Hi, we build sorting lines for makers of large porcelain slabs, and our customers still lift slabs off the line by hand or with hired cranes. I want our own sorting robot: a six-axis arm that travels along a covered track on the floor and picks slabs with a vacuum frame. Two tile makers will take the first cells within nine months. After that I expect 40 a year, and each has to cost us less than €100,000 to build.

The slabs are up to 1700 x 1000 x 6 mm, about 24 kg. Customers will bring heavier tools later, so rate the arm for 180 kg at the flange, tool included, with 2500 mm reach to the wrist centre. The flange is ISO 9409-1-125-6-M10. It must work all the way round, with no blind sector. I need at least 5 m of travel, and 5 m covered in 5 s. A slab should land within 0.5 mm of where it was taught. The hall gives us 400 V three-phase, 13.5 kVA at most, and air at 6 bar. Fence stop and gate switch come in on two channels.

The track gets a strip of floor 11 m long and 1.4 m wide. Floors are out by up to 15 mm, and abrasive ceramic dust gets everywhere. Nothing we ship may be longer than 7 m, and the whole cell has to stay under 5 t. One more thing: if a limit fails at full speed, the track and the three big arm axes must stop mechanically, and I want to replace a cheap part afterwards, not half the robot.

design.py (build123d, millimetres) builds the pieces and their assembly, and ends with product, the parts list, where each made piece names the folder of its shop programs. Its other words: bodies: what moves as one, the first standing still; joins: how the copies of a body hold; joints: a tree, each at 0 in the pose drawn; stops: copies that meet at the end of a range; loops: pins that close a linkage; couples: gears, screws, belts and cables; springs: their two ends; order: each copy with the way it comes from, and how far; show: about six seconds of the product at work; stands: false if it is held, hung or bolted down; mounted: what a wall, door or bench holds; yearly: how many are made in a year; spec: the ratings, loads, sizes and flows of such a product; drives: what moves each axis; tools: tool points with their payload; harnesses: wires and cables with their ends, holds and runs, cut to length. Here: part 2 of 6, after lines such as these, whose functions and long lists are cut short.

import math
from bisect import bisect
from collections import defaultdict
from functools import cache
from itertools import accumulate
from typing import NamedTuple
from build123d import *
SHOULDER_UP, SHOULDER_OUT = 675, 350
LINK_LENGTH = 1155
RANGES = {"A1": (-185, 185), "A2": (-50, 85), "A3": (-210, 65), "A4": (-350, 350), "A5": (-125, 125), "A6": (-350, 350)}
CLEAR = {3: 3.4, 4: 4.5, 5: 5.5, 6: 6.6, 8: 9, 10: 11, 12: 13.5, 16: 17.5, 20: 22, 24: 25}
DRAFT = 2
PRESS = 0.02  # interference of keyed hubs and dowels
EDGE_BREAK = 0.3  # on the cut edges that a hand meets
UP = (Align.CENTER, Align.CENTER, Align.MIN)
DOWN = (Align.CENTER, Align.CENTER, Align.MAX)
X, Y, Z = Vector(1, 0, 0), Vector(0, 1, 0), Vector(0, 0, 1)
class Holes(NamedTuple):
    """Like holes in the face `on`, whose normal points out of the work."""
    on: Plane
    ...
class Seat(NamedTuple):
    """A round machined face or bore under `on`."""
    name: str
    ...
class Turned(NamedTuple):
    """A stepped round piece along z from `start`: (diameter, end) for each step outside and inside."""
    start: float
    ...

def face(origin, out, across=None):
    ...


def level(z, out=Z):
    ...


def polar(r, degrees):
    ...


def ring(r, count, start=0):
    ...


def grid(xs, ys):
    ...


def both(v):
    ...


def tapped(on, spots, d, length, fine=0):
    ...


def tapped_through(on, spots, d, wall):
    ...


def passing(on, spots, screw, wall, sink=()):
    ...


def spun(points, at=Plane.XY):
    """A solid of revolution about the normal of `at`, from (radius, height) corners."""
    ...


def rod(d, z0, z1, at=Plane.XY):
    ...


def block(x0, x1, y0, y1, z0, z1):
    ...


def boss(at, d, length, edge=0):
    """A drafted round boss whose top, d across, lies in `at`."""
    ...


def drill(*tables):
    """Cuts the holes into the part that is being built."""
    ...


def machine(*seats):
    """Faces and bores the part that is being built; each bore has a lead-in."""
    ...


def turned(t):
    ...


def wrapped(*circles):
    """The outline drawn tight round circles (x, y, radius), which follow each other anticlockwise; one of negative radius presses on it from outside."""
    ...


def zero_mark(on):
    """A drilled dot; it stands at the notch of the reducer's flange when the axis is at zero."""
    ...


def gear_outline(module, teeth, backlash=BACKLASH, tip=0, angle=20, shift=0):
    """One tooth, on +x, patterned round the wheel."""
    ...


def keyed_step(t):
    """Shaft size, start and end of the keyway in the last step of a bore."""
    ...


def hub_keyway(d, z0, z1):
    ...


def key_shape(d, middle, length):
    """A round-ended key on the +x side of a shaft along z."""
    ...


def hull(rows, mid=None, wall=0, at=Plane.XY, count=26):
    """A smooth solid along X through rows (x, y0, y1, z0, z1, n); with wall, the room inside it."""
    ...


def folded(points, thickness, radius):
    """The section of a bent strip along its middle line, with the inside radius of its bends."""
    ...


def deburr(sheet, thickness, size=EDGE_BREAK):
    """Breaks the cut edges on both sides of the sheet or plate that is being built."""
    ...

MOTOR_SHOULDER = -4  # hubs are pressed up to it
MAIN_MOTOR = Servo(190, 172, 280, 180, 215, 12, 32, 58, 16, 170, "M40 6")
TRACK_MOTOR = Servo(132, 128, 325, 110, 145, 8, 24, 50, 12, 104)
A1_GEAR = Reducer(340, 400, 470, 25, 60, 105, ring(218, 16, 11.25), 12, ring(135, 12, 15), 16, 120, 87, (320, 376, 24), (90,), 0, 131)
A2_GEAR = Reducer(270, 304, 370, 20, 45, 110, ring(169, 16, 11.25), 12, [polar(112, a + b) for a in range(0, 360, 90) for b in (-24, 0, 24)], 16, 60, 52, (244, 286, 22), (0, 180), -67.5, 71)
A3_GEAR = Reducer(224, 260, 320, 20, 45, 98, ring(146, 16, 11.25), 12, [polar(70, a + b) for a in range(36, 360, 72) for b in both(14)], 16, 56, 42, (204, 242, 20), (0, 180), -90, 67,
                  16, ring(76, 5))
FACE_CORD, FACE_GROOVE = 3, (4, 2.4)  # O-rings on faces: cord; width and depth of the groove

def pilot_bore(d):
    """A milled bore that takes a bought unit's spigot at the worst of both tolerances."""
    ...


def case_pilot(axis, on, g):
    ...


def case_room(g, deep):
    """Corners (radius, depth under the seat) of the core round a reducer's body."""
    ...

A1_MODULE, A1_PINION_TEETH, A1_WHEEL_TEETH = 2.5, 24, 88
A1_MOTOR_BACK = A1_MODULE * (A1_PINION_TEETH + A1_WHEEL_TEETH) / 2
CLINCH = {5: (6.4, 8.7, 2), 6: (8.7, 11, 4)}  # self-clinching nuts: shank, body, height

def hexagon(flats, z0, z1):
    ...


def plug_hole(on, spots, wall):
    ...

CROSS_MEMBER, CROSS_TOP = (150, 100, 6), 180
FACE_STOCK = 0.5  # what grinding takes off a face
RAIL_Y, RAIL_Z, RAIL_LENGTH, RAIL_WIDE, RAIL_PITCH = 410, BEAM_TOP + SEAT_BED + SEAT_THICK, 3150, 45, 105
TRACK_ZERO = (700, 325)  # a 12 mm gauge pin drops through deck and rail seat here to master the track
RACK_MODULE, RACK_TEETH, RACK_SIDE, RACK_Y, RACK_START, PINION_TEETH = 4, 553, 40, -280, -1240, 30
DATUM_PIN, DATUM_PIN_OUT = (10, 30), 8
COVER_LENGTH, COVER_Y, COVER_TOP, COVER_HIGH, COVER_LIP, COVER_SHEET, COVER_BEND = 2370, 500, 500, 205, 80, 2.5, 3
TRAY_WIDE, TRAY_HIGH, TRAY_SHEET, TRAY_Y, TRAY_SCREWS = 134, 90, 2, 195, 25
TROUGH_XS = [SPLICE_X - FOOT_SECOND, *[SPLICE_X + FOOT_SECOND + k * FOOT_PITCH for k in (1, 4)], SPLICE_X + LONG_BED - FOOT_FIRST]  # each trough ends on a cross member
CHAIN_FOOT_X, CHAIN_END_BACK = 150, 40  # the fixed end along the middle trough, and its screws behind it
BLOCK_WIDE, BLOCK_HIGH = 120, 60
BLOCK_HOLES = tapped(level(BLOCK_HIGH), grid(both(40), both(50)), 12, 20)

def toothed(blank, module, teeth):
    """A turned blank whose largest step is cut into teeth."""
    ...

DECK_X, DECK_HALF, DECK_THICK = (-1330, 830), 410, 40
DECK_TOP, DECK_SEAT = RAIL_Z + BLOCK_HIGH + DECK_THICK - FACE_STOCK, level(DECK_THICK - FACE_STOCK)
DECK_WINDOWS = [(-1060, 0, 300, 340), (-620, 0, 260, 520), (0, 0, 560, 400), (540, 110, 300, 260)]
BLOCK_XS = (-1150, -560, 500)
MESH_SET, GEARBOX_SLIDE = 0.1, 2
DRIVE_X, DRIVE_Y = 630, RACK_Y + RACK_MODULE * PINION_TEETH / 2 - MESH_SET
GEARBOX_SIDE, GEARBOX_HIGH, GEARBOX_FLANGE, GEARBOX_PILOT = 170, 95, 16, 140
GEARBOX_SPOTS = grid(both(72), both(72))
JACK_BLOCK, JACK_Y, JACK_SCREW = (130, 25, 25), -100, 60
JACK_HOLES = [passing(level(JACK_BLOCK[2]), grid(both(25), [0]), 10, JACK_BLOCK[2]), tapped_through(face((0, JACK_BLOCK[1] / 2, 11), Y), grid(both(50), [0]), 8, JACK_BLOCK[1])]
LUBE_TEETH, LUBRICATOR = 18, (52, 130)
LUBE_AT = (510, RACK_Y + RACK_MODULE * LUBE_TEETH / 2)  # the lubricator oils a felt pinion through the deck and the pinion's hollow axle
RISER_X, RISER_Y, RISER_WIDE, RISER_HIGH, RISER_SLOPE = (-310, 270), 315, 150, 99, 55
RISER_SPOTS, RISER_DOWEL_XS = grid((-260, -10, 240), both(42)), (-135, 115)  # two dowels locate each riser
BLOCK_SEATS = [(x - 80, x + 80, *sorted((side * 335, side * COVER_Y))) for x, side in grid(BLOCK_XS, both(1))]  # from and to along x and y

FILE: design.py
TOP_SEATS = [(-460, RISER_X[1] + 8, *sorted((side * (RISER_Y - 80), side * COVER_Y))) for side in both(1)] + [(DRIVE_X - 90, DRIVE_X + 90, DRIVE_Y - 90, DRIVE_Y + 90)]
BASE_BOLTS = [(x, side * y) for side in both(1) for x, y in ((-195, 275), (-80, 325), (80, 325), (195, 275))]
BASE_PIN_Y, BASE_PIN_SLOT = 330, (20.05, 23)  # the near pin stands in a reamed hole, the far one in a slot that takes up the error of their pitch
CABINET_X, CABINET_HALF, CABINET_TOP = (-1295, -822), 250, 1185
CABINET_SPOTS = grid((-1230, -890), both(CABINET_HALF + 22))
TOW_X, TOW_SHEET, TOW_WIDE, TOW_HIGH, PLATE_BEND = 750, 8, 130, 134, 10
TOW_SPOTS = grid([25], both(45))
DECK_HOLES = [passing(level(DECK_THICK), [(x + u, y + v) for x, y in grid(BLOCK_XS, both(RAIL_Y)) for u, v in BLOCK_HOLES.spots], 12, DECK_THICK),
              tapped(DECK_SEAT, [(DRIVE_X + u, DRIVE_Y + v) for u, v in GEARBOX_SPOTS], 12, 24),
              tapped(level(DECK_THICK), CABINET_SPOTS + [(TOW_X + u, TRAY_Y + v) for u, v in TOW_SPOTS], 10, 22),
              tapped(level(DECK_THICK), grid((310, -470), (-110, 90)), 6, 12),
              tapped(level(DECK_THICK), [(DRIVE_X + u, JACK_Y) for u, _ in JACK_HOLES[0].spots], 10, 22), tapped_through(level(DECK_THICK), [LUBE_AT], 10, DECK_THICK),
              Holes(level(DECK_THICK), [TRACK_ZERO], 12, DECK_THICK, through=True, reamed=True)]
RISER_SCREWS = passing(level(0, -Z), [(x, y + v) for y in both(RISER_Y) for x, v in RISER_SPOTS], 16, DECK_THICK)
RISER_DOWELS = Holes(DECK_SEAT, grid(RISER_DOWEL_XS, both(RISER_Y)), 16, DECK_THICK, through=True, reamed=True)
# The blocks of the near rail are pushed against two dowels each
BLOCK_PINS = Holes(level(FACE_STOCK, -Z), [(x + u, RAIL_Y - (BLOCK_WIDE + DATUM_PIN[0]) / 2) for x in BLOCK_XS for u in both(22)], DATUM_PIN[0], DECK_THICK, through=True, reamed=True)
# Sheet plates under the deck's openings keep dust off the track below
DECK_PLATES, DECK_PLATE_LAP = ("Cabinet deck plate", "Rear deck plate", "Middle deck plate", "Front deck plate"), 20
DECK_PLATE_SPOTS = [[p for p in grid(*[(-v / 2 - DECK_PLATE_LAP / 2, 0, v / 2 + DECK_PLATE_LAP / 2) for v in (long, wide)]) if any(p)] for _, _, long, wide in DECK_WINDOWS]
DECK_PLATE_HOLES = [tapped(face((x, y, 0), -Z), spots, 6, 10) for (x, y, _, _), spots in zip(DECK_WINDOWS, DECK_PLATE_SPOTS)]


def deck_outline():
    with BuildSketch() as outline:
        with Locations((sum(DECK_X) / 2, 0)):
            RectangleRounded(DECK_X[1] - DECK_X[0], 2 * DECK_HALF, 30)
        with Locations(grid(BLOCK_XS, [0])):  # ears over the guide blocks
            RectangleRounded(150, 2 * RAIL_Y + 148, 20)
        fillet([v for v in outline.vertices() if abs(abs(v.Y) - DECK_HALF) < 0.01 and any(abs(abs(v.X - x) - 75) < 0.01 for x in BLOCK_XS)], 20)
        for x, y, long, wide in DECK_WINDOWS:
            with Locations((x, y)):
                RectangleRounded(long, wide, 50, mode=Mode.SUBTRACT)
        with Locations((DRIVE_X, DRIVE_Y)):
            Circle(GEARBOX_PILOT / 2 + 3, mode=Mode.SUBTRACT)  # room to set the pinion's play
    return outline.sketch


def make_carriage_deck():
    with BuildPart() as deck:
        extrude(deck_outline(), DECK_THICK)
        deburr(deck, DECK_THICK, EDGE_BREAK + FACE_STOCK)
        add([block(*seat, 0, FACE_STOCK) for seat in BLOCK_SEATS] + [block(*seat, DECK_SEAT.origin.Z, DECK_THICK) for seat in TOP_SEATS], mode=Mode.SUBTRACT)
        drill(*DECK_HOLES, RISER_SCREWS, RISER_DOWELS, BLOCK_PINS, *DECK_PLATE_HOLES)
    return deck.part


def deck_plate_screws(k):
    return passing(level(0, -Z), DECK_PLATE_SPOTS[k], 6, TRAY_SHEET)


def make_deck_plate(k):
    _, _, long, wide = DECK_WINDOWS[k]
    with BuildPart() as plate:
        with BuildSketch():
            RectangleRounded(long + 2 * DECK_PLATE_LAP, wide + 2 * DECK_PLATE_LAP, 10)
        extrude(amount=TRAY_SHEET)
        deburr(plate, TRAY_SHEET)
        drill(deck_plate_screws(k))
    return plate.part


def riser_holes(side):
    return [tapped(level(RISER_HIGH), [(x, y - side * RISER_Y) for x, y in BASE_BOLTS if y * side > 0], 24, 42),
            Holes(level(RISER_HIGH), [(0, side * (BASE_PIN_Y - RISER_Y))], 20, 30, reamed=True), tapped(level(0, -Z), RISER_SPOTS, 16, 30),
            Holes(level(0, -Z), grid(RISER_DOWEL_XS, [0]), 16.03, 22, reamed=True)]


def riser(side):
    with BuildPart() as bar:
        with BuildSketch(Plane.XZ):
            Polygon((RISER_X[0] - RISER_HIGH * math.tan(math.radians(RISER_SLOPE)), 0), (RISER_X[1], 0), (RISER_X[1], RISER_HIGH), (RISER_X[0], RISER_HIGH), align=None)
        extrude(amount=RISER_WIDE / 2, both=True)
        drill(*riser_holes(side))
    return bar.part


def make_near_riser():
    return riser(-1)


def make_far_riser():
    return riser(1)


GEARBOX_HOLES = tapped(level(GEARBOX_HIGH), TRACK_MOTOR.spots, 8, 18)
PINION_DOWN = DECK_TOP - FACE_STOCK - RAIL_Z - 1


def make_track_gearbox():
    with BuildPart() as case:
        with BuildSketch():
            RectangleRounded(GEARBOX_SIDE, GEARBOX_SIDE, 12)
            with Locations(GEARBOX_SPOTS):
                SlotCenterToCenter(2 * GEARBOX_SLIDE, CLEAR[12], rotation=90, mode=Mode.SUBTRACT)
        extrude(amount=GEARBOX_FLANGE)
        add([rod(GEARBOX_PILOT, -48, 0), rod(130, 0, 62)])
        with BuildSketch(Plane.XY.offset(62)):
            RectangleRounded(TRACK_MOTOR.flange, TRACK_MOTOR.flange, 20)
        extrude(amount=GEARBOX_HIGH - 62)
        add([rod(65.1, -48, -30), rod(110.1, -30, 30), rod(50.1, 30, 88), rod(40, 88, GEARBOX_HIGH), rod(TRACK_MOTOR.pilot, GEARBOX_HIGH - 4, GEARBOX_HIGH)], mode=Mode.SUBTRACT)
        drill(GEARBOX_HOLES)
    return case.part


def make_track_gearbox_output():
    with BuildPart() as shaft:
        add(turned(Turned(-PINION_DOWN, [(55, 42 - PINION_DOWN), (65, -29.95), (110, 29.95)])))
        add(key_shape(55, 21 - PINION_DOWN, 36))
    return shaft.part


def make_track_gearbox_sun():
    with BuildPart() as sun:
        add(turned(Turned(30.05, [(50, 87.95)], [(0, 40), (24.03, 87.95)])))
        hub_keyway(24, 40, 88)
    return sun.part


def make_jack_block():
    with BuildPart() as bar:
        Box(*JACK_BLOCK, align=UP)
        drill(*JACK_HOLES)
    return bar.part


LUBE_DOWN, LUBE_WIDE, LUBE_AXLE = BLOCK_HIGH - FACE_STOCK - 1, RACK_SIDE - 1, 12  # under the deck


def make_felt_pinion():
    with BuildPart() as pinion:
        extrude(level(-LUBE_DOWN) * gear_outline(RACK_MODULE, LUBE_TEETH, 0.05), LUBE_WIDE, dir=Z, clean=False)
        add(rod(LUBE_AXLE + 0.1, -LUBE_DOWN, 0), mode=Mode.SUBTRACT, clean=False)
    return pinion.part


def make_felt_pinion_axle():
    middle = LUBE_WIDE / 2 - LUBE_DOWN
    with BuildPart() as axle:
        add(turned(Turned(-LUBE_DOWN - 4, [(24, -LUBE_DOWN - 0.1), (LUBE_AXLE, LUBE_WIDE - LUBE_DOWN + 0.1), (24, -12), (10, 14)])))
        add(hexagon(19, -12, 0))
        add([rod(4, middle - 3, 14), rod(3, *both(LUBE_AXLE), face((0, 0, middle), X))], mode=Mode.SUBTRACT)
    return axle.part


def make_lubricator():
    d, high = LUBRICATOR
    with BuildPart() as cartridge:
        add(spun([(0, -10), (5, -10), (5, 8), (d / 2, 20), (d / 2, high - 26), (0, high - 26)]))
        add(hexagon(19, 0, 10))
        add(rod(4, -10, 20), mode=Mode.SUBTRACT)
    return cartridge.part


def make_lubricator_drive():
    d, high = LUBRICATOR
    with BuildPart() as cap:
        add(rod(d, high - 26, high))
        fillet(cap.edges().sort_by(Axis.Z)[-1], 10)
    return cap.part


TOW_REACH = 150  # to the chain's moving end
TOW_LINE = [(0, TOW_SHEET / 2), (70, TOW_SHEET / 2), (70, TOW_HIGH - TOW_SHEET / 2), (TOW_REACH + 22, TOW_HIGH - TOW_SHEET / 2)]
TOW_HOLES = [passing(level(TOW_SHEET), TOW_SPOTS, 10, TOW_SHEET), tapped_through(level(TOW_HIGH), grid([TOW_REACH - CHAIN_END_BACK], both(TRAY_SCREWS)), 8, TOW_SHEET)]


def make_tow_bracket():
    with BuildPart() as bracket:
        extrude(Plane.XZ * folded(TOW_LINE, TOW_SHEET, PLATE_BEND), TOW_WIDE / 2, both=True)
        drill(*TOW_HOLES)
    return bracket.part


CHAIN_END_HIGH, CHAIN_END_EAR = 50, 8
CHAIN_END_HOLES = passing(level(CHAIN_END_EAR), grid([-CHAIN_END_BACK], both(TRAY_SCREWS)), 8, CHAIN_END_EAR)


def make_chain_end():
    with BuildPart() as end:
        Box(50, CHAIN_WIDE, CHAIN_END_HIGH, align=UP)
        fillet(end.edges().filter_by(Axis.Y).group_by(Axis.Z)[-1], 10)
        add(block(-CHAIN_END_BACK - 14, 0, *both(TRAY_SCREWS + 14), 0, CHAIN_END_EAR))
        drill(CHAIN_END_HOLES)
    return end.part


CHAIN_PITCH, CHAIN_WIDE, CHAIN_HIGH, CHAIN_CHEEK, CHAIN_REACH = 91, 124, 50, 10, 3250
CHAIN_LINES = [(14, 36), (10, 12), (9.5, -12), (7, -36)]  # mains cable, air hose, safety cable and fieldbus: diameter, place across the chain
CHAIN_RISE = DECK_TOP + TOW_HIGH - CROSS_TOP - TRAY_SHEET
CHAIN_LEAD = TROUGH_XS[1] + CHAIN_FOOT_X - TOW_X - TOW_REACH  # how far the fixed end lies ahead of the moving one


def upper_chain_line():
    """From the moving end: it sags onto the lower run, and rises to the bend."""
    sag = CHAIN_HIGH + 1 - CHAIN_RISE
    with BuildLine() as line:
        FilletPolyline((25, 0), (80, 0), (1060, sag), (CHAIN_REACH - 1450, sag), (CHAIN_REACH - 90, 0), (CHAIN_REACH, 0), radius=300)
        ThreePointArc((CHAIN_REACH, 0), (CHAIN_REACH + CHAIN_RISE / 2, -CHAIN_RISE / 2), (CHAIN_REACH, -CHAIN_RISE))
    return line.wire()


def lower_chain_line():
    return Wire([Edge.make_line((CHAIN_REACH - 0.5, -CHAIN_RISE), (CHAIN_LEAD + 25, -CHAIN_RISE))])


# The chain is bought with its lines laid in and leads at both ends. It is 6.2 m long: over the whole travel its bend stays on the troughs, from x = 3350 to 6100.
def chain_run(line):  # here each run is one stiff piece
    count, half = round(line.length / CHAIN_PITCH), CHAIN_HIGH / 2
    edge = lambda k, h: line @ (k / count) + Z.cross(line % (k / count)) * h
    with BuildPart() as chain:
        with BuildSketch(Plane.XZ.offset(-CHAIN_WIDE / 2), Plane.XZ.offset(CHAIN_WIDE / 2 - CHAIN_CHEEK)):
            sides = [[edge(k + t, side * h) for k in range(count) for t, h in ((0, half - 12), (0.08, half), (0.92, half))] + [edge(count, side * (half - 12))] for side in both(1)]
            Polygon(*sides[0], *sides[1][::-1], align=None)
        extrude(amount=CHAIN_CHEEK)
        with BuildSketch(Plane.XZ):
            add([Face(Wire.make_polygon([edge(k + t, h) for t, h in ((0.36, low), (0.64, low), (0.64, low + 6), (0.36, low + 6))])) for k in range(count) for low in (4 - half, half - 10)], clean=False)
        extrude(amount=CHAIN_WIDE / 2 - CHAIN_CHEEK, both=True, clean=False)
        add([block(p.X - 2, p.X + 2, *both(CHAIN_WIDE / 2 - CHAIN_CHEEK), p.Y - 12, p.Y + 12) for p in (line @ (0.2 / count), line @ (1 - 0.2 / count))], clean=False)  # separators
        for d, across in CHAIN_LINES:
            path = Plane.XZ.offset(across) * line
            add(Solid.sweep(Face(Wire.make_circle(d / 2, Plane(path @ 0, z_dir=X))), path), clean=False)
    return chain.part


# ---------------------------------------------------------------- controller, bought whole; its door looks to -x
CABINET_HIGH, CABINET_DEEP, DOOR_THICK = CABINET_TOP - DECK_TOP, CABINET_X[1] - CABINET_X[0], 40
CABINET_SOCKETS = {"motors": (0, 100), "data": (-66, 100), "valves": (60, 100), "track power": (-120, 45), "track resolver": (-175, 45), "mains": (190, 55),
                   "deck earth": (230, 45), "base earth": (130, 110), "safety": (140, 40), "fieldbus": (95, 35)}  # y, z on the back
PENDANT_Y = 150
PENDANT_SOCKET, REEL_AT, REEL, REEL_TURNS = (425, CABINET_HALF + 14, 120), (235, 463), (250, 135), 11  # for the pendant's lead


def make_controller():
    with BuildPart() as cabinet:
        add(block(DOOR_THICK, CABINET_DEEP - 18, *both(CABINET_HALF), 0, CABINET_HIGH))
        add(block(0, CABINET_DEEP, *both(CABINET_HALF), CABINET_HIGH - 32, CABINET_HIGH))  # roof
        add(block(DOOR_THICK, CABINET_DEEP, *both(CABINET_HALF), 0, 395))  # fan housing
        add(block(10, DOOR_THICK, *both(CABINET_HALF), 0, 165))  # plinth
        add(block(DOOR_THICK + 4, CABINET_DEEP - 22, *both(CABINET_HALF - 4), 6, CABINET_HIGH - 4), mode=Mode.SUBTRACT)
        add([block(CABINET_DEEP - 4, CABINET_DEEP, -180, 180, z, z + 12) for z in range(160, 370, 26)], mode=Mode.SUBTRACT)  # louvres
        spots = [(x - CABINET_X[0], y) for x, y in CABINET_SPOTS]
        add([block(x - 25, x + 25, y - 24, y + 24, 0, 6) for x, y in spots])
        drill(passing(level(6), spots, 10, 6))
        add(block(DOOR_THICK + 14, DOOR_THICK + 104, -CABINET_HALF - 1, -CABINET_HALF, CABINET_HIGH - 110, CABINET_HIGH - 45))  # rating plate
        add([block(CABINET_DEEP, CABINET_DEEP + 14, y - 18, y + 18, z - 30, z + 30) for y, z in CABINET_SOCKETS.values()])
        add(turned(Turned(0, [(REEL[0], REEL[1]), (REEL[0] + 40, REEL[1] + 3)], [(REEL[0] - 6, REEL[1] + 3)], 0)).moved(face((REEL_AT[0], CABINET_HALF, REEL_AT[1]), Y).location))
        with Locations(PENDANT_SOCKET):
            Box(30, 28, 28, align=(Align.MIN, Align.CENTER, Align.CENTER))
    return cabinet.part


def make_controller_door():
    with BuildPart() as door:
        add(block(0, DOOR_THICK, 40 - CABINET_HALF, CABINET_HALF, 168, CABINET_HIGH - 35))
        fillet(door.edges().filter_by(Axis.Z).group_by(Axis.X)[0], 8)
        add([block(-8, 0, -150, -80, 620, 690), rod(50, 8, 22, face((0, -115, 655), -X)), block(-38, -22, -122, -108, 625, 685)])  # main switch
        add(block(-14, 0, -130, 60, 360, 555))  # document pocket
        add(block(-30, 0, PENDANT_Y - 60, PENDANT_Y + 60, 660, 700))  # pendant holder
    return door.part


def make_door_handle_strip():
    with BuildPart() as strip:
        add(block(0, DOOR_THICK, -CABINET_HALF, 40 - CABINET_HALF, 168, CABINET_HIGH - 35))
        fillet(strip.edges().filter_by(Axis.Z).group_by(Axis.X)[0].sort_by(Axis.Y)[0], 16)
        add([rod(18, -4, 1, face((26, -CABINET_HALF, z), -Y)) for z in (215, 665)], mode=Mode.SUBTRACT)  # locks
    return strip.part


PENDANT, PENDANT_TILT = (46, 200, 240), 14


def make_pendant():
    """It hangs by its top rear edge, which runs along y through the origin."""
    with BuildPart() as pendant:
        with BuildSketch(Plane.YZ):
            with Locations((0, -PENDANT[2] / 2)):
                RectangleRounded(*PENDANT[1:], 28)
        extrude(amount=-PENDANT[0])
        fillet(pendant.faces().sort_by(Axis.X)[0].edges(), 8)
        add(block(-PENDANT[0], 2 - PENDANT[0], -65, 65, -215, -60), mode=Mode.SUBTRACT)  # screen
        add(spun([(0, 0), (9, 0), (9, 8), (16, 8), (14, 18), (0, 18)], face((-PENDANT[0], -55, -32), -X)))  # emergency stop
    return pendant.part


# ================================================================ base; z = 0 is its seat on the carriage
STOCK = 4  # machining allowance on the large castings
BASE_D, BASE_FLANGE, BASE_TOP, BASE_ROOF, BASE_PAD = 760, 36, 200, 170, 6
BASE_PAD_X, BASE_PAD_Y = 232, 245
BASE_CONE = [(0, BASE_PAD), (BASE_D / 2, BASE_PAD), (BASE_D / 2 - 1, BASE_FLANGE), (280, BASE_FLANGE), (262, 48), (200, 185), (196, BASE_TOP + 4 + STOCK), (0, BASE_TOP + 4 + STOCK)]
BASE_ROOM = [(0, -40), (236, -40), (240, BASE_PAD), (240, 50), (188, 160), (174, BASE_ROOF), (38, BASE_ROOF), (36, BASE_TOP + 40), (0, BASE_TOP + 40)]
BASE_WINDOW, BASE_WINDOW_Z, BASE_WINDOWS_AT = (130, 66), 112, (40, 115, -115, -40)
TOWER_X, TOWER_HALF, TOWER_TOP, PORT, PORT_Z = -290, 150, 200, (210, 66), 130
BOX_SPOTS = grid(both(128), (-35, 20))
BOX_Z = 153
BASE_SEATS = {"top": [Seat("RIM", level(BASE_TOP + 4), 396, cored=70), Seat("A1 CARRIER SEAT", level(BASE_TOP + 4), pilot_bore(A1_GEAR.carrier), 4, 70, 1)],
              "under": [Seat("GUARD TUBE FACE", level(BASE_ROOF + 2, -Z), 144, cored=70, above=3), Seat("GUARD TUBE BORE", level(BASE_ROOF + 2, -Z), 85.1, 30, 70, 1, 0),
                        Seat("O RING SEAT", level(BASE_ROOF + 2, -Z), 85 + 2 * FACE_GROOVE[0], FACE_GROOVE[1], 70, 1, 0)]}
# A1 turns more than once: the column's lug drags a slider along by its dog, until a tube on the slider meets the housing's end.
# The tube bears the drive's peak torque. In a crash at full speed, load and reach it folds, with room to swell in the housing
DRAG_X, DRAG_Z, DRAG_PAD, DRAG_PAD_HALF = -275, 224, (TOWER_X, -238), 222
DRAG_HOUSING, DRAG_SLIDER, DRAG_DOG, DOG_ROOT, DRAG_TRAVEL, DRAG_PLAY = (70, 430, 60), (50, 70, 48), (30, 36, 93), 1.5, 66, 0.1
CRUSH_D, CRUSH_WALL, CRUSH_LENGTH, CRUSH_FLOOR, CRUSH_STROKE, CRUSH_PAD = 30, 3.5, 80, 4, 49, 5
DRAG_SCREWS, DRAG_DOWELS = grid([0], both(201)), grid([23], both(201))
DRAG_SEAT = face((DRAG_X, 0, DRAG_Z), Z)
WRIST_BUFFER = (25, 12)
DRUM_SCREWS_AT = (-72, 0, 72, 108, 160, 200, 252)

BASE_HOLES = {"carrier": passing(level(BASE_ROOF, -Z), A1_GEAR.carrier_spots, 16, BASE_TOP - BASE_ROOF, (28, 2, 0.5)),
              "tube": tapped(level(BASE_ROOF + 2, -Z), ring(56, 4, 45), 6, 14),
              "bolts": passing(level(BASE_FLANGE), BASE_BOLTS, 24, BASE_FLANGE, (50, 2, 0.5)),
              "pin": Holes(level(0, -Z), [(0, BASE_PIN_Y)], 20.03, BASE_FLANGE, through=True, reamed=True),
              "tooling": passing(level(BASE_FLANGE), grid(both(340), both(105)), 6, BASE_FLANGE),
              "box": tapped(face((TOWER_X, 0, BOX_Z), -X, -Y), BOX_SPOTS, 8, 18),
              "stop": tapped(DRAG_SEAT, DRAG_SCREWS, 16, 33), "stop dowels": Holes(DRAG_SEAT, DRAG_DOWELS, 16, 32, reamed=True),
              "earth": tapped(face((TOWER_X, 0, BOX_Z), -X, -Y), [(175, -25)], 6, 12)}
DRUM_HOLES = [tapped(face((*polar(BASE_D / 2, a), 21), Vector(*polar(1, a)), Z), [(0, 0)], 8, 18) for a in DRUM_SCREWS_AT]


@cache
def base_skin():
    with BuildPart() as skin:
        add(spun(BASE_CONE))
        with BuildSketch(level(BASE_PAD)):
            Circle(BASE_D / 2 - 4)
            Rectangle(2 * BASE_PAD_X, BASE_D, mode=Mode.INTERSECT)
            Rectangle(BASE_D, 2 * BASE_PAD_Y, mode=Mode.SUBTRACT)
        extrude(amount=-BASE_PAD - STOCK, taper=5)
        with BuildSketch(level(BASE_FLANGE)):
            with Locations((TOWER_X + 100, 0)):
                RectangleRounded(200, 2 * TOWER_HALF, 10)
        extrude(amount=TOWER_TOP - BASE_FLANGE)
        for z0, z1, taper in ((BASE_FLANGE, TOWER_TOP, 0), (TOWER_TOP, DRAG_Z + STOCK, DRAFT)):  # the A1 stop's wall and pad
            with BuildSketch(level(z0)):
                with Locations((sum(DRAG_PAD) / 2, 0)):
                    RectangleRounded(DRAG_PAD[1] - DRAG_PAD[0], 2 * DRAG_PAD_HALF, 10)
            extrude(amount=z1 - z0, taper=taper)
    return skin.part


def base_rooms():
    with BuildPart() as rooms:
        add(spun(BASE_ROOM))
        for angle, size, z in [(a, BASE_WINDOW, BASE_WINDOW_Z) for a in BASE_WINDOWS_AT] + [(180, PORT, PORT_Z)]:
            with BuildSketch(face((*polar(120, angle), z), Vector(*polar(1, angle)), Vector(*polar(1, angle + 90)))):
                RectangleRounded(*size, 20)
            extrude(amount=185 if angle == 180 else 150)
    return [rooms.part]


def make_base():
    with BuildPart() as base:
        add(base_skin())
        add(base_rooms(), mode=Mode.SUBTRACT)
        split(bisect_by=Plane.XY)
        add(block(*DRAG_PAD, *both(DRAG_PAD_HALF), DRAG_Z, DRAG_Z + STOCK), mode=Mode.SUBTRACT)
        with BuildSketch():
            with Locations((0, BASE_PIN_Y)):
                SlotOverall(*BASE_PIN_SLOT[::-1], rotation=90)
        extrude(amount=BASE_FLANGE, mode=Mode.SUBTRACT)
        machine(*BASE_SEATS["top"], *BASE_SEATS["under"])
        drill(*BASE_HOLES.values(), *DRUM_HOLES)
    return base.part


DRAG_HOUSING_HOLES = [passing(level(0, -Z), DRAG_SCREWS, 16, DRAG_HOUSING[2]), Holes(level(0, -Z), DRAG_DOWELS, 16, DRAG_HOUSING[2], through=True, reamed=True)]
DRAG_SLIDER_HOLES = [tapped(face((0, side * DRAG_SLIDER[1] / 2, DRAG_SLIDER[2] / 2), Y * side), [(0, 0)], 8, 15) for side in both(1)]


def crush_sizes(d, wall, length):
    return Turned(0, [(d, length)], [(0, CRUSH_FLOOR), (d - 2 * wall, length)])


CRUSH_BORE = CRUSH_D - 2 * CRUSH_WALL
CRUSH_TUBE = crush_sizes(CRUSH_D, CRUSH_WALL, CRUSH_LENGTH)
CRUSH_TUBE_HOLE = passing(level(CRUSH_FLOOR), [(0, 0)], 8, CRUSH_FLOOR)


def drag_pocket():
    return RectangleRounded(DRAG_SLIDER[0] + DRAG_PLAY, DRAG_SLIDER[1] + 2 * (CRUSH_LENGTH + CRUSH_PAD + DRAG_TRAVEL), 6.5)


def drag_slot():
    return RectangleRounded(DRAG_DOG[0] + 2 * DOG_ROOT + 1, DRAG_DOG[1] + 2 * (DRAG_TRAVEL + CRUSH_PAD + CRUSH_STROKE + 6), 10.5)


def dog_outline():
    return RectangleRounded(*DRAG_DOG[:2], 5)


def make_stop_housing():
    pocket, slot = drag_pocket(), drag_slot()
    with BuildPart() as housing:
        Box(*DRAG_HOUSING, align=UP)
        extrude(pocket, DRAG_SLIDER[2] + DRAG_PLAY, mode=Mode.SUBTRACT)
        extrude(slot, DRAG_HOUSING[2], mode=Mode.SUBTRACT)
        drill(*DRAG_HOUSING_HOLES)
    return housing.part


def make_stop_slider():
    dog = dog_outline()
    with BuildPart() as slider:
        Box(*DRAG_SLIDER, align=UP)
        extrude(dog, DRAG_DOG[2])
        fillet(slider.faces().filter_by(Axis.Z).sort_by(Axis.Z)[1].inner_wires()[0].edges(), DOG_ROOT)
        drill(*DRAG_SLIDER_HOLES)
    return slider.part


def make_crush_tube(sizes):
    with BuildPart() as tube:
        add(turned(sizes))
        drill(CRUSH_TUBE_HOLE)
    return tube.part


def make_stop_pad():
    return turned(Turned(CRUSH_LENGTH - 8, [(CRUSH_BORE + 0.08, CRUSH_LENGTH), (CRUSH_D, CRUSH_LENGTH + CRUSH_PAD)]))


GUARD_TUBE = Turned(-8, [(130, 0), (85, 205)], [(77, 205)], 1.2)
GUARD_TUBE_HOLES = passing(level(-8, -Z), BASE_HOLES["tube"].spots, 6, 8)


def make_guard_tube():  # keeps the harness off the centre gear, and the oil in
    with BuildPart() as tube:
        add(turned(GUARD_TUBE))
        drill(GUARD_TUBE_HOLES)
    return tube.part


DRUM_INSIDE, DRUM_SHEET, DRUM_HIGH = BASE_D + 0.2, 3, 338
DRUM_WINDOW, DRUM_WINDOW_Z, DRUM_SKIRT, DRUM_SKIRT_DOWN, DRUM_HALF = 38, (66, 226), 36, 62, 89.9  # half angles and heights


def sector(start, end, r, z0, z1):
    with BuildPart() as wedge:
        with BuildSketch(face((0, 0, 0), Vector(*polar(1, start - 90)), Vector(*polar(1, start)))):
            Polygon((0, z0), (r, z0), (r, z1), (0, z1), align=None)
        revolve(axis=Axis.Z, revolution_arc=end - start)
    return wedge.part


def drum_holes(middle):
    return [passing(h.on.offset(DRUM_SHEET + 0.1), h.spots, 8, DRUM_SHEET) for h, a in zip(DRUM_HOLES, DRUM_SCREWS_AT) if abs(a - middle) < 90]


def drum_half(middle):
    r = DRUM_INSIDE / 2 + DRUM_SHEET
    with BuildPart() as drum:
        add(sector(middle - DRUM_HALF, middle + DRUM_HALF, r, 0, DRUM_HIGH))
        if middle:
            add(sector(middle - DRUM_SKIRT, middle + DRUM_SKIRT, r, -DRUM_SKIRT_DOWN, 0))
            add(sector(middle - DRUM_WINDOW, middle + DRUM_WINDOW, BASE_D, *DRUM_WINDOW_Z), mode=Mode.SUBTRACT)
        add(rod(DRUM_INSIDE, -DRUM_SKIRT_DOWN, DRUM_HIGH), mode=Mode.SUBTRACT)
        deburr(drum, DRUM_SHEET)
        drill(*drum_holes(middle))
    return drum.part


def make_front_drum():
    return drum_half(0)


def make_rear_drum():
    return drum_half(180)


class Tray(NamedTuple):
    """A folded box: its back lies on z = 0."""
    long: float
    wide: float
    deep: float
    sheet: float


JUNCTION_BOX, JUNCTION_PANEL = Tray(446, 136, 120, 2.5), Tray(450.8, 140.8, 26, 2)
RESOLVER_BOX, RESOLVER_LID = Tray(220, 110, 90, 2.5), Tray(224.8, 114.8, 26, 2)
TRAY_BEND, LID_SCREW_IN = 2.5, 16


def tray(t):  # the open corners are closed with sealant, which is left off
    corner, half = t.sheet + TRAY_BEND + 1, t.sheet / 2
    with BuildPart() as box:
        for plane, span, run in ((Plane.XZ, t.long, t.wide), (Plane.YZ, t.wide, t.long)):
            u = span / 2 - half
            extrude(plane * folded([(-u, t.deep), (-u, half), (u, half), (u, t.deep)], t.sheet, TRAY_BEND), run / 2 - corner, both=True)
    return box.part


def lid_height(box, lid):
    return box.deep + lid.sheet + TRAY_BEND


def lid_screws(box, lid, on_lid):
    t, z = (lid, LID_SCREW_IN) if on_lid else (box, lid_height(box, lid) - LID_SCREW_IN)
    return [Holes(face((side * t.long / 2, 0, z), X * side), grid(both(box.wide / 2 - 22), [0]), CLEAR[5] if on_lid else CLINCH[5][0], t.sheet, through=True) for side in both(1)]


JUNCTION_TIE = Holes(face((0, JUNCTION_BOX.sheet - JUNCTION_BOX.wide / 2, 32), Y, -Z), [(0, 0)], CLINCH[6][0], JUNCTION_BOX.sheet, through=True)


def make_junction_box():
    with BuildPart() as box:
        add(tray(JUNCTION_BOX))
        with BuildSketch():
            with Locations((0, PORT_Z - BOX_Z + 2)):
                RectangleRounded(PORT[0] + 4, PORT[1], 20)
        extrude(amount=JUNCTION_BOX.sheet, mode=Mode.SUBTRACT)
        drill(Holes(level(JUNCTION_BOX.sheet), BASE_HOLES["earth"].spots, 18, JUNCTION_BOX.sheet, through=True))
        drill(passing(level(JUNCTION_BOX.sheet), BOX_SPOTS, 8, JUNCTION_BOX.sheet), JUNCTION_TIE, *lid_screws(JUNCTION_BOX, JUNCTION_PANEL, False))
    return box.part


PANEL_SOCKETS = {"data": (-68, 20), "valves": (64, 16), "air": (98, 16)}  # place along the panel, hole
PANEL_SOCKET_DOWN = 3
BOX_STUDS, PANEL_STUDS = [(-175, 22), (175, 22)], [(150, 42), (185, -40)]  # earth studs inside, one for each wire
MOTOR_CUT_OUT, MOTOR_FLANGE, MOTOR_HOOD, SOCKET_HIGH = (71, 82), (90, 124, 5), (82, 94, 94), 33  # heavy-duty housing size 32 B
MOTOR_SOCKET_SCREWS = passing(level(-MOTOR_FLANGE[2], -Z), grid(both(32.5), both(55)), 5, MOTOR_FLANGE[2])


def make_junction_panel():
    t = JUNCTION_PANEL
    with BuildPart() as panel:
        add(tray(t))
        with Locations((0, -PANEL_SOCKET_DOWN)):
            Box(*MOTOR_CUT_OUT, t.sheet, align=UP, mode=Mode.SUBTRACT)
        drill(passing(face((0, -PANEL_SOCKET_DOWN, t.sheet), Z), MOTOR_SOCKET_SCREWS.spots, 5, t.sheet))
        drill(*[Holes(level(t.sheet), [(x, -PANEL_SOCKET_DOWN)], d, t.sheet, through=True) for x, d in PANEL_SOCKETS.values()])
        drill(*lid_screws(JUNCTION_BOX, t, True))
    return panel.part


def bulkhead(d, flange, sheet=JUNCTION_PANEL.sheet):
    """A round feed-through, with its flange in front of the panel (z < 0)."""
    return turned(Turned(-16, [(d, -5), (flange, 0), (d, sheet + 12)]))


def ring_nut(d):
    with BuildPart() as piece:
        add(hexagon(d + 8, 0, 6))
        Hole(d / 2)
    return piece.part


def make_motor_socket():
    with BuildPart() as socket:
        for long, wide, high in (MOTOR_FLANGE, (*MOTOR_HOOD[:2], SOCKET_HIGH)):
            with BuildSketch():
                RectangleRounded(long, wide, 6)
            extrude(amount=-high)
        Box(*MOTOR_CUT_OUT, SOCKET_HIGH, align=DOWN, mode=Mode.SUBTRACT)
        drill(MOTOR_SOCKET_SCREWS)
    return socket.part


INSERT_BACK, INSERT_EARTH = 8, (26, 36)  # the terminal of the frames' PE contact, which makes first and earths housing and hood


def make_motor_insert():  # two frames of four modules: one for each motor, one for all brakes, one blank
    wide, high = (v - 0.1 for v in MOTOR_CUT_OUT)
    with BuildPart() as insert:
        Box(wide, high, SOCKET_HIGH - 4, align=DOWN)
        with GridLocations(wide / 2, 15, 2, 4):
            Box(30, 14, INSERT_BACK, align=UP)
        with Locations(INSERT_EARTH):
            Box(14, 9, INSERT_BACK, align=UP)
    return insert.part


HOOD_GLAND = face((0, -36, -100), Vector(0, *polar(1, 220))).offset(50)  # where the cable leaves the hood


def make_motor_hood():
    wide, high, deep = MOTOR_HOOD
    with BuildPart() as hood:
        with BuildSketch(level(-SOCKET_HIGH)):
            RectangleRounded(wide, high, 8)
        extrude(amount=-deep)
        fillet(hood.faces().sort_by(Axis.Z)[0].edges(), 7)
        add([block(-24, 24, y - 4, y + 4, -SOCKET_HIGH - 26, -SOCKET_HIGH - 1) for y in both(high / 2 + 4)])  # locking levers
        add(rod(46, -50, 0, HOOD_GLAND))
    return hood.part


# ================================================================ column; its origin is on A1 at the height of A2
COLUMN_FOOT = BASE_TOP + A1_GEAR.seat - SHOULDER_UP
LID_Z, A1_MOTOR_Z, COLUMN_CEILING = -315, -295, -330
A2_FACE, A2_MOTOR_Y, A2_RIM = -56, 0, 160  # along y: carrier seat, motor seat, rim of the motor recess
PIVOT, PIVOT_FACE, BALANCER_Y = (-430, -106), -246, -290
COLUMN_ROWS = [(-476, -138, -78, 110, 190, 3), (-460, -164, -56, 88, 204, 3.2), (-428, -184, -44, 54, 208, 3.5), (-380, -216, -43, -14, 202, 3.8), (-325, -254, -46, -104, 192, 4),
               (-250, -304, -48, -180, 186, 4.2), (-150, -310, -26, -187, 187, 4.2), (-40, -310, 16, -186, 186, 4), (80, -310, 72, -180, 180, 3.8), (190, -304, 130, -164, 164, 3.6),
               (300, -284, 176, -146, 146, 4), (400, -226, 170, -126, 126, 3.4), (480, -140, 120, -90, 90, 3)]  # x, bottom, top, far side, near side, fullness
COLUMN_SKIRT = [(0, COLUMN_FOOT - STOCK), (238, COLUMN_FOOT - STOCK), (238, LID_Z), (272, LID_Z), (272, -298), (255, -280), (222, -256), (170, -232), (0, -232)]
COLUMN_OPENING, COLUMN_WINDOW = (-100, 8, 306, 244), (-100, -20, 324, 290)  # middle and size
WINDOW_SILL = (-10, 174, COLUMN_WINDOW[1] - COLUMN_WINDOW[3] / 2)
A2_BARREL, A2_RECESS = 392, 326
A2_STOPS = (-110, 187)  # the faces that the link arm's buffers meet, from upright
A2_STOP_PAD = (16, 252, -164)  # behind the forward face, so that the whole buffer lands: angle, radius, near side
A1_LUG = (290, 36, -388, 10)  # it drags the A1 stop: radius, thickness there, underside, taper of each flank
COLUMN_EAR, HORN_PAD = (150, 185), face((-412, -130, -38), Z)  # a lifting ear, and a pad for brackets
RESOLVER_PAD = (150, 204, -192)
SIDE_PAD, SIDE_PAD_Y = [(-335, -170, 70), (-376, -178, 30), (-330, -211, 30)], -204  # a three-lobed pad under the counterbalance: x, z, diameter
RESOLVER_BOX_SPOTS = grid(both(92), both(18))


def on_a2(y, out):
    return face((SHOULDER_OUT, y, 0), Y * out)


A1_MOTOR_FACE = face((-A1_MOTOR_BACK, 0, A1_MOTOR_Z), Z)
PIVOT_PLANE = face((PIVOT[0], PIVOT_FACE, PIVOT[1]), -Y)
COLUMN_SEATS = {
    "under": [Seat("FOOT", level(COLUMN_FOOT, -Z), 480, cored=390), case_pilot("A1", level(COLUMN_FOOT, -Z), A1_GEAR),
              Seat("TUBE SEAL SEAT", level(COLUMN_CEILING, -Z), 100, 9, 82, 1), Seat("TUBE PASSAGE", level(COLUMN_CEILING + 9, -Z), 92, A1_MOTOR_Z + STOCK - COLUMN_CEILING - 8, 82, 0.1, 0)],
    "top": [Seat("A1 MOTOR PILOT", A1_MOTOR_FACE, pilot_bore(MAIN_MOTOR.pilot), 4, 68, 1)],
    "near": [Seat("PIVOT FACE", PIVOT_PLANE, 124, cored=40), Seat("PIVOT BORE", PIVOT_PLANE, 50, 70, 40, 1),
             Seat("A2 RIM", on_a2(A2_FACE - 4, -1), 304, cored=54, above=STOCK + 1), Seat("A2 CARRIER SEAT", on_a2(A2_FACE - 4, -1), pilot_bore(A2_GEAR.carrier), 4, 54, 1)],
    "far": [Seat("A2 MOTOR FACE", on_a2(A2_MOTOR_Y, 1), 268, cored=54), Seat("A2 MOTOR PILOT", on_a2(A2_MOTOR_Y, 1), pilot_bore(MAIN_MOTOR.pilot), 4, 54, 1),
            Seat("A2 SEAL SEAT", on_a2(A2_MOTOR_Y - 4, 1), 72, 12, 54, 1)]}
LID_SPOTS = ring(257, 4, 45)
COLUMN_HOLES = {"A1 case": tapped(level(COLUMN_FOOT, -Z), A1_GEAR.case_spots, 12, 24), "lid": tapped(level(LID_Z, -Z), LID_SPOTS, 8, 14),
                "A1 motor": tapped(A1_MOTOR_FACE, MAIN_MOTOR.spots, 12, 22), "A2 motor": tapped(on_a2(A2_MOTOR_Y, 1), MAIN_MOTOR.spots, 12, 22),
                "A2 carrier": passing(on_a2(A2_MOTOR_Y, 1), A2_GEAR.carrier_spots, 16, A2_MOTOR_Y - A2_FACE, (26, 17, 0.5)),
                "resolver box": tapped(face(RESOLVER_PAD, Y), RESOLVER_BOX_SPOTS, 6, 12),
                "tie": tapped(face(WINDOW_SILL, Z, Y), [(0, 0)], 6, 12),
                "index": Holes(face((SHOULDER_OUT, A2_FACE + 1, 0), -Y, Z), [polar(A2_GEAR.flange / 2 + 4, A2_GEAR.notch)], 6, 14, reamed=True),  # its pin points at the notch when A2 is at zero
                "pad": tapped(HORN_PAD, grid(both(25), [0]), 8, 12),
                "oil": plug_hole(face((0, -80, A1_MOTOR_Z - STOCK), Z), [(0, 0)], A1_MOTOR_Z - STOCK - COLUMN_CEILING)}  # A1 is filled here, and drained at its reducer's flange


def lug_outline(gap=0):
    tip, thick, _, taper = A1_LUG
    with BuildSketch() as outline:
        Polygon(*[(x, side * (thick / 2 + gap + (tip - x) * math.tan(math.radians(taper)))) for side in both(1) for x in (A1_GEAR.case / 2, tip + gap)[::-side]], align=None)
        if gap:
            fillet(outline.vertices().group_by(Axis.X)[-1], gap)
    return outline.sketch


@cache
def column_skin():
    with BuildPart() as skin:
        add(hull(COLUMN_ROWS, at=Plane.XZ))
        with BuildPart(mode=Mode.PRIVATE) as skirt:
            add(spun(COLUMN_SKIRT, face((0, 0, 0), Z, Y)))
            add([rod(44, -STOCK, 42, face((*spot, COLUMN_FOOT), Z)) for spot in ring(252, len(A1_GEAR.case_spots))[1:]], mode=Mode.SUBTRACT)  # scallops between the screws
            extrude(level(A1_LUG[2]) * lug_outline(), LID_Z - A1_LUG[2], dir=Z)
        add(skirt.part, clean=False)
        with BuildSketch(Plane.XZ.offset(-10)):
            add(wrapped((*COLUMN_EAR, 38), (COLUMN_EAR[0] + 45, 80, 70)))
            with Locations(COLUMN_EAR):
                Circle(16, mode=Mode.SUBTRACT)
        extrude(amount=30, clean=False)
        with BuildSketch(HORN_PAD):
            RectangleRounded(84, 64, 10)
        extrude(amount=-24, clean=False)
        add(sector(A2_STOPS[1] - 2, A2_STOPS[1] + A2_STOP_PAD[0], A2_STOP_PAD[1], 0, 70).moved(face((SHOULDER_OUT, A2_STOP_PAD[2], 0), Y, Z).location), clean=False)
        with BuildPart(mode=Mode.PRIVATE) as barrel:
            add(spun([(0, A2_FACE - 10), (A2_BARREL / 2 + 2, A2_FACE - 10), (A2_BARREL / 2 + 6, -2), (A2_BARREL / 2 - 8, A2_RIM), (0, A2_RIM)], on_a2(0, 1)))
            fillet(barrel.faces().sort_by(Axis.Y)[-1].edges(), 16)
        add(barrel.part, clean=False)
        add(boss(PIVOT_PLANE.offset(STOCK), 112, 110), clean=False)
        with BuildSketch(face(RESOLVER_PAD, Y)):
            RectangleRounded(208, 58, 12)
        extrude(amount=-104, taper=-DRAFT, clean=False)
        with BuildPart(mode=Mode.PRIVATE) as pad:
            add([boss(face((x, SIDE_PAD_Y, z), -Y), d, 50) for x, z, d in SIDE_PAD])
        add(pad.part, clean=False)
    return skin.part


def link_sweep():
    """The room in the column's near side through which the link arm's foot and buffers swing."""
    with BuildPart() as room:
        add(sector(*A2_STOPS, 275, 0, 150))
        Cylinder(A2_BARREL / 2 - 2, 150, align=UP)
        add(boss(level(150 - 4 - STOCK, -Z), 296, 10), mode=Mode.SUBTRACT)
    return room.part.moved(face((SHOULDER_OUT, A2_FACE + 1 - 150, 0), Y, Z).location)


@cache
def column_rooms():
    floor = A1_MOTOR_Z - STOCK
    with BuildPart() as hollow:
        add(hull(COLUMN_ROWS[2:12], wall=16, at=Plane.XZ, count=20))
        add(block(-420, 390, -300, 300, floor + 14, 300), mode=Mode.INTERSECT, clean=False)
        near = face((SHOULDER_OUT, A2_FACE + 24 - 300, 0), Y, Z)
        for wall in (rod(A2_RECESS + 34, -300, 300, on_a2(0, 1)), rod(A2_BARREL + 32, 0, 300, near) + sector(A2_STOPS[0] - 6, A2_STOPS[1] + 6, 292, 0, 300).moved(near.location), rod(92, -88, 0, PIVOT_PLANE)):
            add(wall, mode=Mode.SUBTRACT, clean=False)
        with BuildSketch(level(floor)):
            with Locations(COLUMN_OPENING[:2]):
                RectangleRounded(*COLUMN_OPENING[2:], 50)
        extrude(amount=480, clean=False)
        with BuildSketch(level(floor)):
            with Locations((-A1_MOTOR_BACK, 0)):
                RectangleRounded(MAIN_MOTOR.flange, MAIN_MOTOR.flange, 26)  # pad for the A1 motor
        extrude(amount=2 * STOCK, mode=Mode.SUBTRACT, clean=False)
        with BuildSketch(Plane.XZ.offset(-60)):
            with Locations(COLUMN_WINDOW[:2]):
                RectangleRounded(*COLUMN_WINDOW[2:], 45)
        extrude(amount=-170, clean=False)
        cup = [(r, COLUMN_FOOT + deep) for r, deep in case_room(A1_GEAR, COLUMN_CEILING - 12 - COLUMN_FOOT)]
        add(spun([(0, COLUMN_FOOT - 40), (cup[0][0], COLUMN_FOOT - 40), *cup, (cup[-1][0] - 16, COLUMN_CEILING), (42, COLUMN_CEILING), (42, floor + 5), (0, floor + 5)]), clean=False)
        add(rod(72, COLUMN_CEILING - A1_MOTOR_Z - 5, 10, A1_MOTOR_FACE), clean=False)
        add(rod(42, -125, 40, PIVOT_PLANE), clean=False)
        add(rod(A1_GEAR.case - 14, COLUMN_CEILING - 15, floor + 1) - block(-300, 300, -144, 144, -400, 0), clean=False)  # pockets in the ceiling
    recess = spun([(0, A2_FACE - 20), (29, A2_FACE - 20), (29, A2_MOTOR_Y + STOCK), (130, A2_MOTOR_Y + STOCK), (132, A2_MOTOR_Y - 3), (A2_RECESS / 2 - 16, A2_MOTOR_Y - 3),
                   (A2_RECESS / 2 - 7, A2_MOTOR_Y + 8), (A2_RECESS / 2 + 1, A2_RIM + 30), (0, A2_RIM + 30)], on_a2(0, 1))
    return [hollow.part, recess, link_sweep()]


def make_column():
    with BuildPart() as column:
        add(column_skin(), clean=False)
        for room in column_rooms():
            add(room, mode=Mode.SUBTRACT, clean=False)
        add(block(-A1_MOTOR_BACK - 97, 97 - A1_MOTOR_BACK, -97, 97, A1_MOTOR_Z, A1_MOTOR_Z + STOCK + 1), mode=Mode.SUBTRACT, clean=False)  # A1 motor's face
        machine(*(s for seats in COLUMN_SEATS.values() for s in seats))
        drill(*COLUMN_HOLES.values())
    return column.part


LID_D, LID_THICK, TRUNK_R = 770, 15, 332
CLAMP_SCREWS = 38  # half the distance between a conduit clamp's screws
LID_CLAMPS = [(*polar(TRUNK_R, 133), 223), (45, -324, 4)]  # x, y, heading
GUARD_AT, GUARD_SHEET, GUARD_WIDE, GUARD_CLAMP = 200, 8, 130, 416
GUARD_LINE = [(325, GUARD_SHEET / 2), (478, GUARD_SHEET / 2), (478, 122)]
GUARD_SPOTS = grid([345], both(40))
GUARD_HOLES = tapped_through(level(GUARD_SHEET), GUARD_SPOTS + [(GUARD_CLAMP + v, 0) for v in both(CLAMP_SCREWS)], 8, GUARD_SHEET)
LID_HOLES = [passing(level(-LID_THICK, -Z), LID_SPOTS, 8, LID_THICK),
             tapped_through(level(0), [(x + u, y + v) for x, y, a in LID_CLAMPS for u, v in ring(CLAMP_SCREWS, 2, a + 90)], 8, LID_THICK),
             passing(face((0, 0, -LID_THICK), -Z, Vector(*polar(1, GUARD_AT))), GUARD_SPOTS, 8, LID_THICK), zero_mark(face((0, 5 - LID_D / 2, 0), Z))]  # A1's mark stands over the drum's seam


def make_conduit_guard():
    with BuildPart() as guard:
        extrude(Plane.XZ * folded(GUARD_LINE, GUARD_SHEET, PLATE_BEND), GUARD_WIDE / 2, both=True)
        drill(GUARD_HOLES)
    return guard.part


def lid_outline():
    with BuildSketch() as outline:
        Circle(LID_D / 2)
        Circle(242, mode=Mode.SUBTRACT)
        add(lug_outline(4), mode=Mode.SUBTRACT)
    return outline.sketch


def make_drum_lid():
    with BuildPart() as lid:
        extrude(lid_outline(), -LID_THICK)
        deburr(lid, LID_THICK)
        drill(*LID_HOLES)
    return lid.part


class Clamp(NamedTuple):
    """A split polyamide conduit clamp on z = 0; the conduit runs along x."""
    bore: float
    axis: float
    screws: float
    screw: int

    @property
    def high(self):
        return self.axis + self.bore / 2 + 6

    @property
    def holes(self):
        return passing(level(self.high), grid([0], both(self.screws)), self.screw, self.high, (self.screw + 6, self.screw + 4, 0.5))


TRUNK_CLAMP, HOSE_CLAMP = Clamp(54, 36, CLAMP_SCREWS, 8), Clamp(28, 22, 22, 6)


def conduit_clamp(c):  # its two halves, whose ribs grip the conduit's grooves, are one piece
    with BuildPart() as clamp:
        Box(30, 2 * (c.screws + c.screw + 2), c.high, align=UP)
        chamfer(clamp.edges().filter_by(Axis.X).group_by(Axis.Z)[-1], 2.5)
        add(rod(c.bore, -15, 15, face((0, 0, c.axis), X)), mode=Mode.SUBTRACT)
        drill(c.holes)
    return clamp.part


BELL_BORE, BELL_BEND, BELL_FLARE = 19, 50, 45


def make_bell_mouth():
    """Its neck sits in a hose clamp, where the conduit ends; the lines that go on bend over its flare."""
    neck, middle = HOSE_CLAMP.bore / 2, BELL_BORE / 2 + BELL_BEND
    with BuildPart() as bell:
        with BuildSketch(Plane.XZ):
            with BuildLine():
                flare = CenterArc((middle, 15), BELL_BEND, 180, -BELL_FLARE)
                Polyline(flare @ 1, flare @ 1 + (1.5, -1.5), (neck + 2, 28), (neck + 2, 15), (neck, 15), (neck, 3), (BELL_BORE / 2, 3), flare @ 0)
            make_face()
        revolve(axis=Axis.Z)
    return bell.part


A1_PINION = Turned(-73, [(A1_MODULE * (A1_PINION_TEETH + 2), -49), (50, MOTOR_SHOULDER)], [(MAIN_MOTOR.shaft - PRESS, MOTOR_SHOULDER)])
A1_PINION_KEYWAY = keyed_step(A1_PINION)


def make_a1_pinion():
    with BuildPart() as pinion:
        add(toothed(A1_PINION, A1_MODULE, A1_PINION_TEETH))
        hub_keyway(*A1_PINION_KEYWAY)
    return pinion.part


BOARD, BOARD_SPOTS, BOARD_UP = (160, 90, 1.6), grid((-74, 0, 74), both(39)), 8
RESOLVER_ENTRY = (32, 48)  # grommet hole: diameter, height above the back
GROMMET_HOLE = Holes(face((-RESOLVER_BOX.long / 2, 0, RESOLVER_ENTRY[1]), -X), [(0, 0)], RESOLVER_ENTRY[0], RESOLVER_BOX.sheet, through=True)


def make_resolver_box():
    t = RESOLVER_BOX
    with BuildPart() as box:
        add(tray(t))
        drill(passing(level(t.sheet), RESOLVER_BOX_SPOTS, 6, t.sheet), Holes(level(t.sheet), BOARD_SPOTS, 4.2, t.sheet, through=True), *lid_screws(t, RESOLVER_LID, False),
              GROMMET_HOLE)
    return box.part


def make_resolver_box_lid():
    with BuildPart() as lid:
        add(tray(RESOLVER_LID))
        drill(*lid_screws(RESOLVER_BOX, RESOLVER_LID, True))
    return lid.part


def make_resolver_board():
    with BuildPart() as board:
        with BuildSketch():
            Rectangle(*BOARD[:2])
            with Locations(BOARD_SPOTS):
                Circle(1.6, mode=Mode.SUBTRACT)
        extrude(amount=BOARD[2])
    return board.part


def make_grommet():
    d, t = RESOLVER_ENTRY[0], RESOLVER_BOX.sheet
    return turned(Turned(-t - 3, [(d + 5, -t), (d, 0), (d + 5, 3)], [(20, 3)]))


# ================================================================ link arm; X runs from A2 to A3, Y forward, Z toward the column
LINK_MID, LINK_WALL = -280, 13
LINK_FOOT_FACE = A2_FACE - A2_GEAR.seat
A3_FACE = -118  # along y: the arm housing's seat for the A3 carrier
LINK_HEAD_FACE = A3_FACE - A3_GEAR.seat
LINK_DISH, LINK_RECESS_FLOOR, LINK_RECESS, LINK_HEAD = -215, -248, 250, 168
LINK_ROWS = [(-136, 95, 186, -322, -198, 3.5), (-95, -30, 208, -348, -192, 4), (-20, -150, 222, -372, -190, 4.5), (60, -200, 226, -386, -190, 5), (150, -188, 213, -388, -194, 5),
             (300, -142, 182, -386, -212, 5), (450, -116, 160, -382, -225, 5), (600, -106, 148, -376, -228, 5), (750, -106, 143, -368, -222, 5), (900, -118, 146, -360, -215, 5),
             (1045, -150, 160, -352, -208, 5)]  # X, rear, front, outer face, inner face, fullness
LINK_CROWN = [(LINK_LENGTH + polar(LINK_HEAD, a)[1], *both(polar(LINK_HEAD, a)[0]), -348 + drop, -206 - drop, n)
              for a, drop, n in ((0, 0, 5), (20, 1, 5), (38, 3, 4.6), (54, 8, 4), (68, 17, 3.2), (80, 34, 2.6))]
LINK_ARCH = [(-20, -135), (24, -92), (70, -30), (98, 50), (94, 128), (50, 168), (-40, 156), (-150, 96)]
CRANK, CRANK_BOSS, CRANK_WIDE, CRANK_FACE, ROD_SLOT = (25, -185), 120, 196, -392, (BALANCER_Y - 25, BALANCER_Y + 25)
# The buffers of A2 and A3 are steel crush tubes, like those of A1: in a crash at full speed, load and reach one folds, and is then replaced
SHOULDER_BUFFER, ARM_BUFFER = crush_sizes(40, 4, 48), crush_sizes(30, 3, 38)
BUFFER_TOUCH, BUFFER_SQUARE = 1, 4  # degrees past the range: a buffer touches its stop face, and, partly folded, stands square to it
A2_BUFFER_R, A2_BUFFER_Z = 230, -135
A3_BUFFER_R, A3_BUFFER_Z, HORN_FLANK = 195, -186, 10  # the last: half the angle between the horn's flanks
A2_SQUARE = (A2_STOPS[0] - RANGES["A2"][0] + BUFFER_SQUARE, A2_STOPS[1] - RANGES["A2"][1] - BUFFER_SQUARE)  # where the stop faces then lie, from the link's axis
A3_SQUARE = (RANGES["A3"][1] + BUFFER_SQUARE + HORN_FLANK, 360 + RANGES["A3"][0] - BUFFER_SQUARE - HORN_FLANK)
A2_LUG, A2_LUG_THICK = [(0, 0), (256, 0), (256, 22), (176, 52)], 52  # radius and angle behind that face; the wrist passes its sloping back
A3_LUG = (219, -217, -167)  # radius, from and to
LINK_NOSES, LINK_NOSE_THICK = [(-75, 211, 48), (260, -156, 56)], 44  # cast noses on the parting line, at the toe and on the back: X, Y, diameter


def on_link(x, z, out=1, y=0):
    return face((x, y, z), Z * out)


def lug_face(x, r, z, angle, way, tube):
    """The seat of a buffer; the inner edge of its mouth touches first."""
    d, length = tube.outside[0]
    square = face((x + polar(r, angle)[0], polar(r, angle)[1], z), Vector(*polar(way, angle + 90)), Z)
    return square.offset((r - d / 2) * math.tan(math.radians(BUFFER_SQUARE - BUFFER_TOUCH)) - length)


LINK_SEATS = [(Seat(f"{axis} FACE", on, g.flange + 6, cored=g.case - 8), case_pilot(axis, on, g)._replace(d=g.case + 0.05))  # ground to H7
              for axis, on, g in (("A2", on_link(0, LINK_FOOT_FACE), A2_GEAR), ("A3", on_link(LINK_LENGTH, LINK_HEAD_FACE), A3_GEAR))]
ELBOW_CLAMP = on_link(LINK_LENGTH - 78, LINK_RECESS_FLOOR, -1)
CRANK_PLANE = on_link(CRANK[0], CRANK_FACE, -1, CRANK[1])
A2_BUFFERS = [lug_face(0, A2_BUFFER_R, A2_BUFFER_Z, angle, way, SHOULDER_BUFFER) for angle, way in zip(A2_SQUARE, both(1))]
A3_BUFFERS = [lug_face(LINK_LENGTH, A3_BUFFER_R, A3_BUFFER_Z, angle, way, ARM_BUFFER) for angle, way in zip(A3_SQUARE, both(1))]
LINK_HOLES = [tapped(on_link(0, LINK_FOOT_FACE), A2_GEAR.case_spots, 12, 24), tapped(on_link(LINK_LENGTH, LINK_HEAD_FACE), A3_GEAR.case_spots, 12, 24),
              Holes(CRANK_PLANE, [(0, 0)], 25.02, 186, reamed=True), tapped(CRANK_PLANE, ring(30, 4, 45), 8, 16),
              *[tapped(on, [(0, 0)], 8, 15) for on in A2_BUFFERS + A3_BUFFERS], tapped(ELBOW_CLAMP, grid([0], both(CLAMP_SCREWS)), 8, 14)]
LINK_TOOLING = [passing(on_link(0, LINK_FOOT_FACE - 6), [polar(237, A2_SQUARE[1] - 18)], 6, 60), passing(on_link(LINK_LENGTH, LINK_HEAD_FACE - 4), [polar(196, sum(A3_SQUARE) / 2)], 6, 50)]


def shoulder_lug(angle, way, seat):
    with BuildPart() as lug:
        with BuildSketch(level(A2_BUFFER_Z)):
            Polygon(*[polar(r, angle - way * behind) for r, behind in A2_LUG[::-way]], align=None)
        extrude(amount=A2_LUG_THICK / 2, both=True)
        split(bisect_by=seat, keep=Keep.BOTTOM)
    return lug.part


def elbow_lug():
    with BuildPart() as lug:
        with Locations((LINK_LENGTH, 0)):
            add(sector(*A3_SQUARE, *A3_LUG))
        for seat in A3_BUFFERS:
            split(bisect_by=seat, keep=Keep.BOTTOM)
    return lug.part

@cache
def link_skin():
    with BuildPart() as foot:
        add(boss(on_link(0, LINK_FOOT_FACE + STOCK), A2_GEAR.flange, LINK_FOOT_FACE + STOCK - LINK_DISH))
        chamfer(foot.edges().sort_by(Axis.Z)[0], 14)
        add([shoulder_lug(*lug) for lug in zip(A2_SQUARE, both(1), A2_BUFFERS)])
    with BuildPart() as head:
        add(boss(on_link(LINK_LENGTH, LINK_HEAD_FACE + STOCK), A3_GEAR.flange, 95))
        add(elbow_lug())
    with BuildPart() as skin:
        add(hull(LINK_ROWS + LINK_CROWN, LINK_MID, count=44))
        add(foot.part, clean=False)
        add(head.part, clean=False)
        add(boss(CRANK_PLANE, CRANK_BOSS, CRANK_WIDE, 10), clean=False)
        for x, y, d in LINK_NOSES:
            with BuildPart(mode=Mode.PRIVATE) as nose:
                add([boss(on_link(x, LINK_MID + out * LINK_NOSE_THICK / 2, out, y), d, LINK_NOSE_THICK / 2, 6) for out in both(1)])
            add(nose.part, clean=False)
    return skin.part
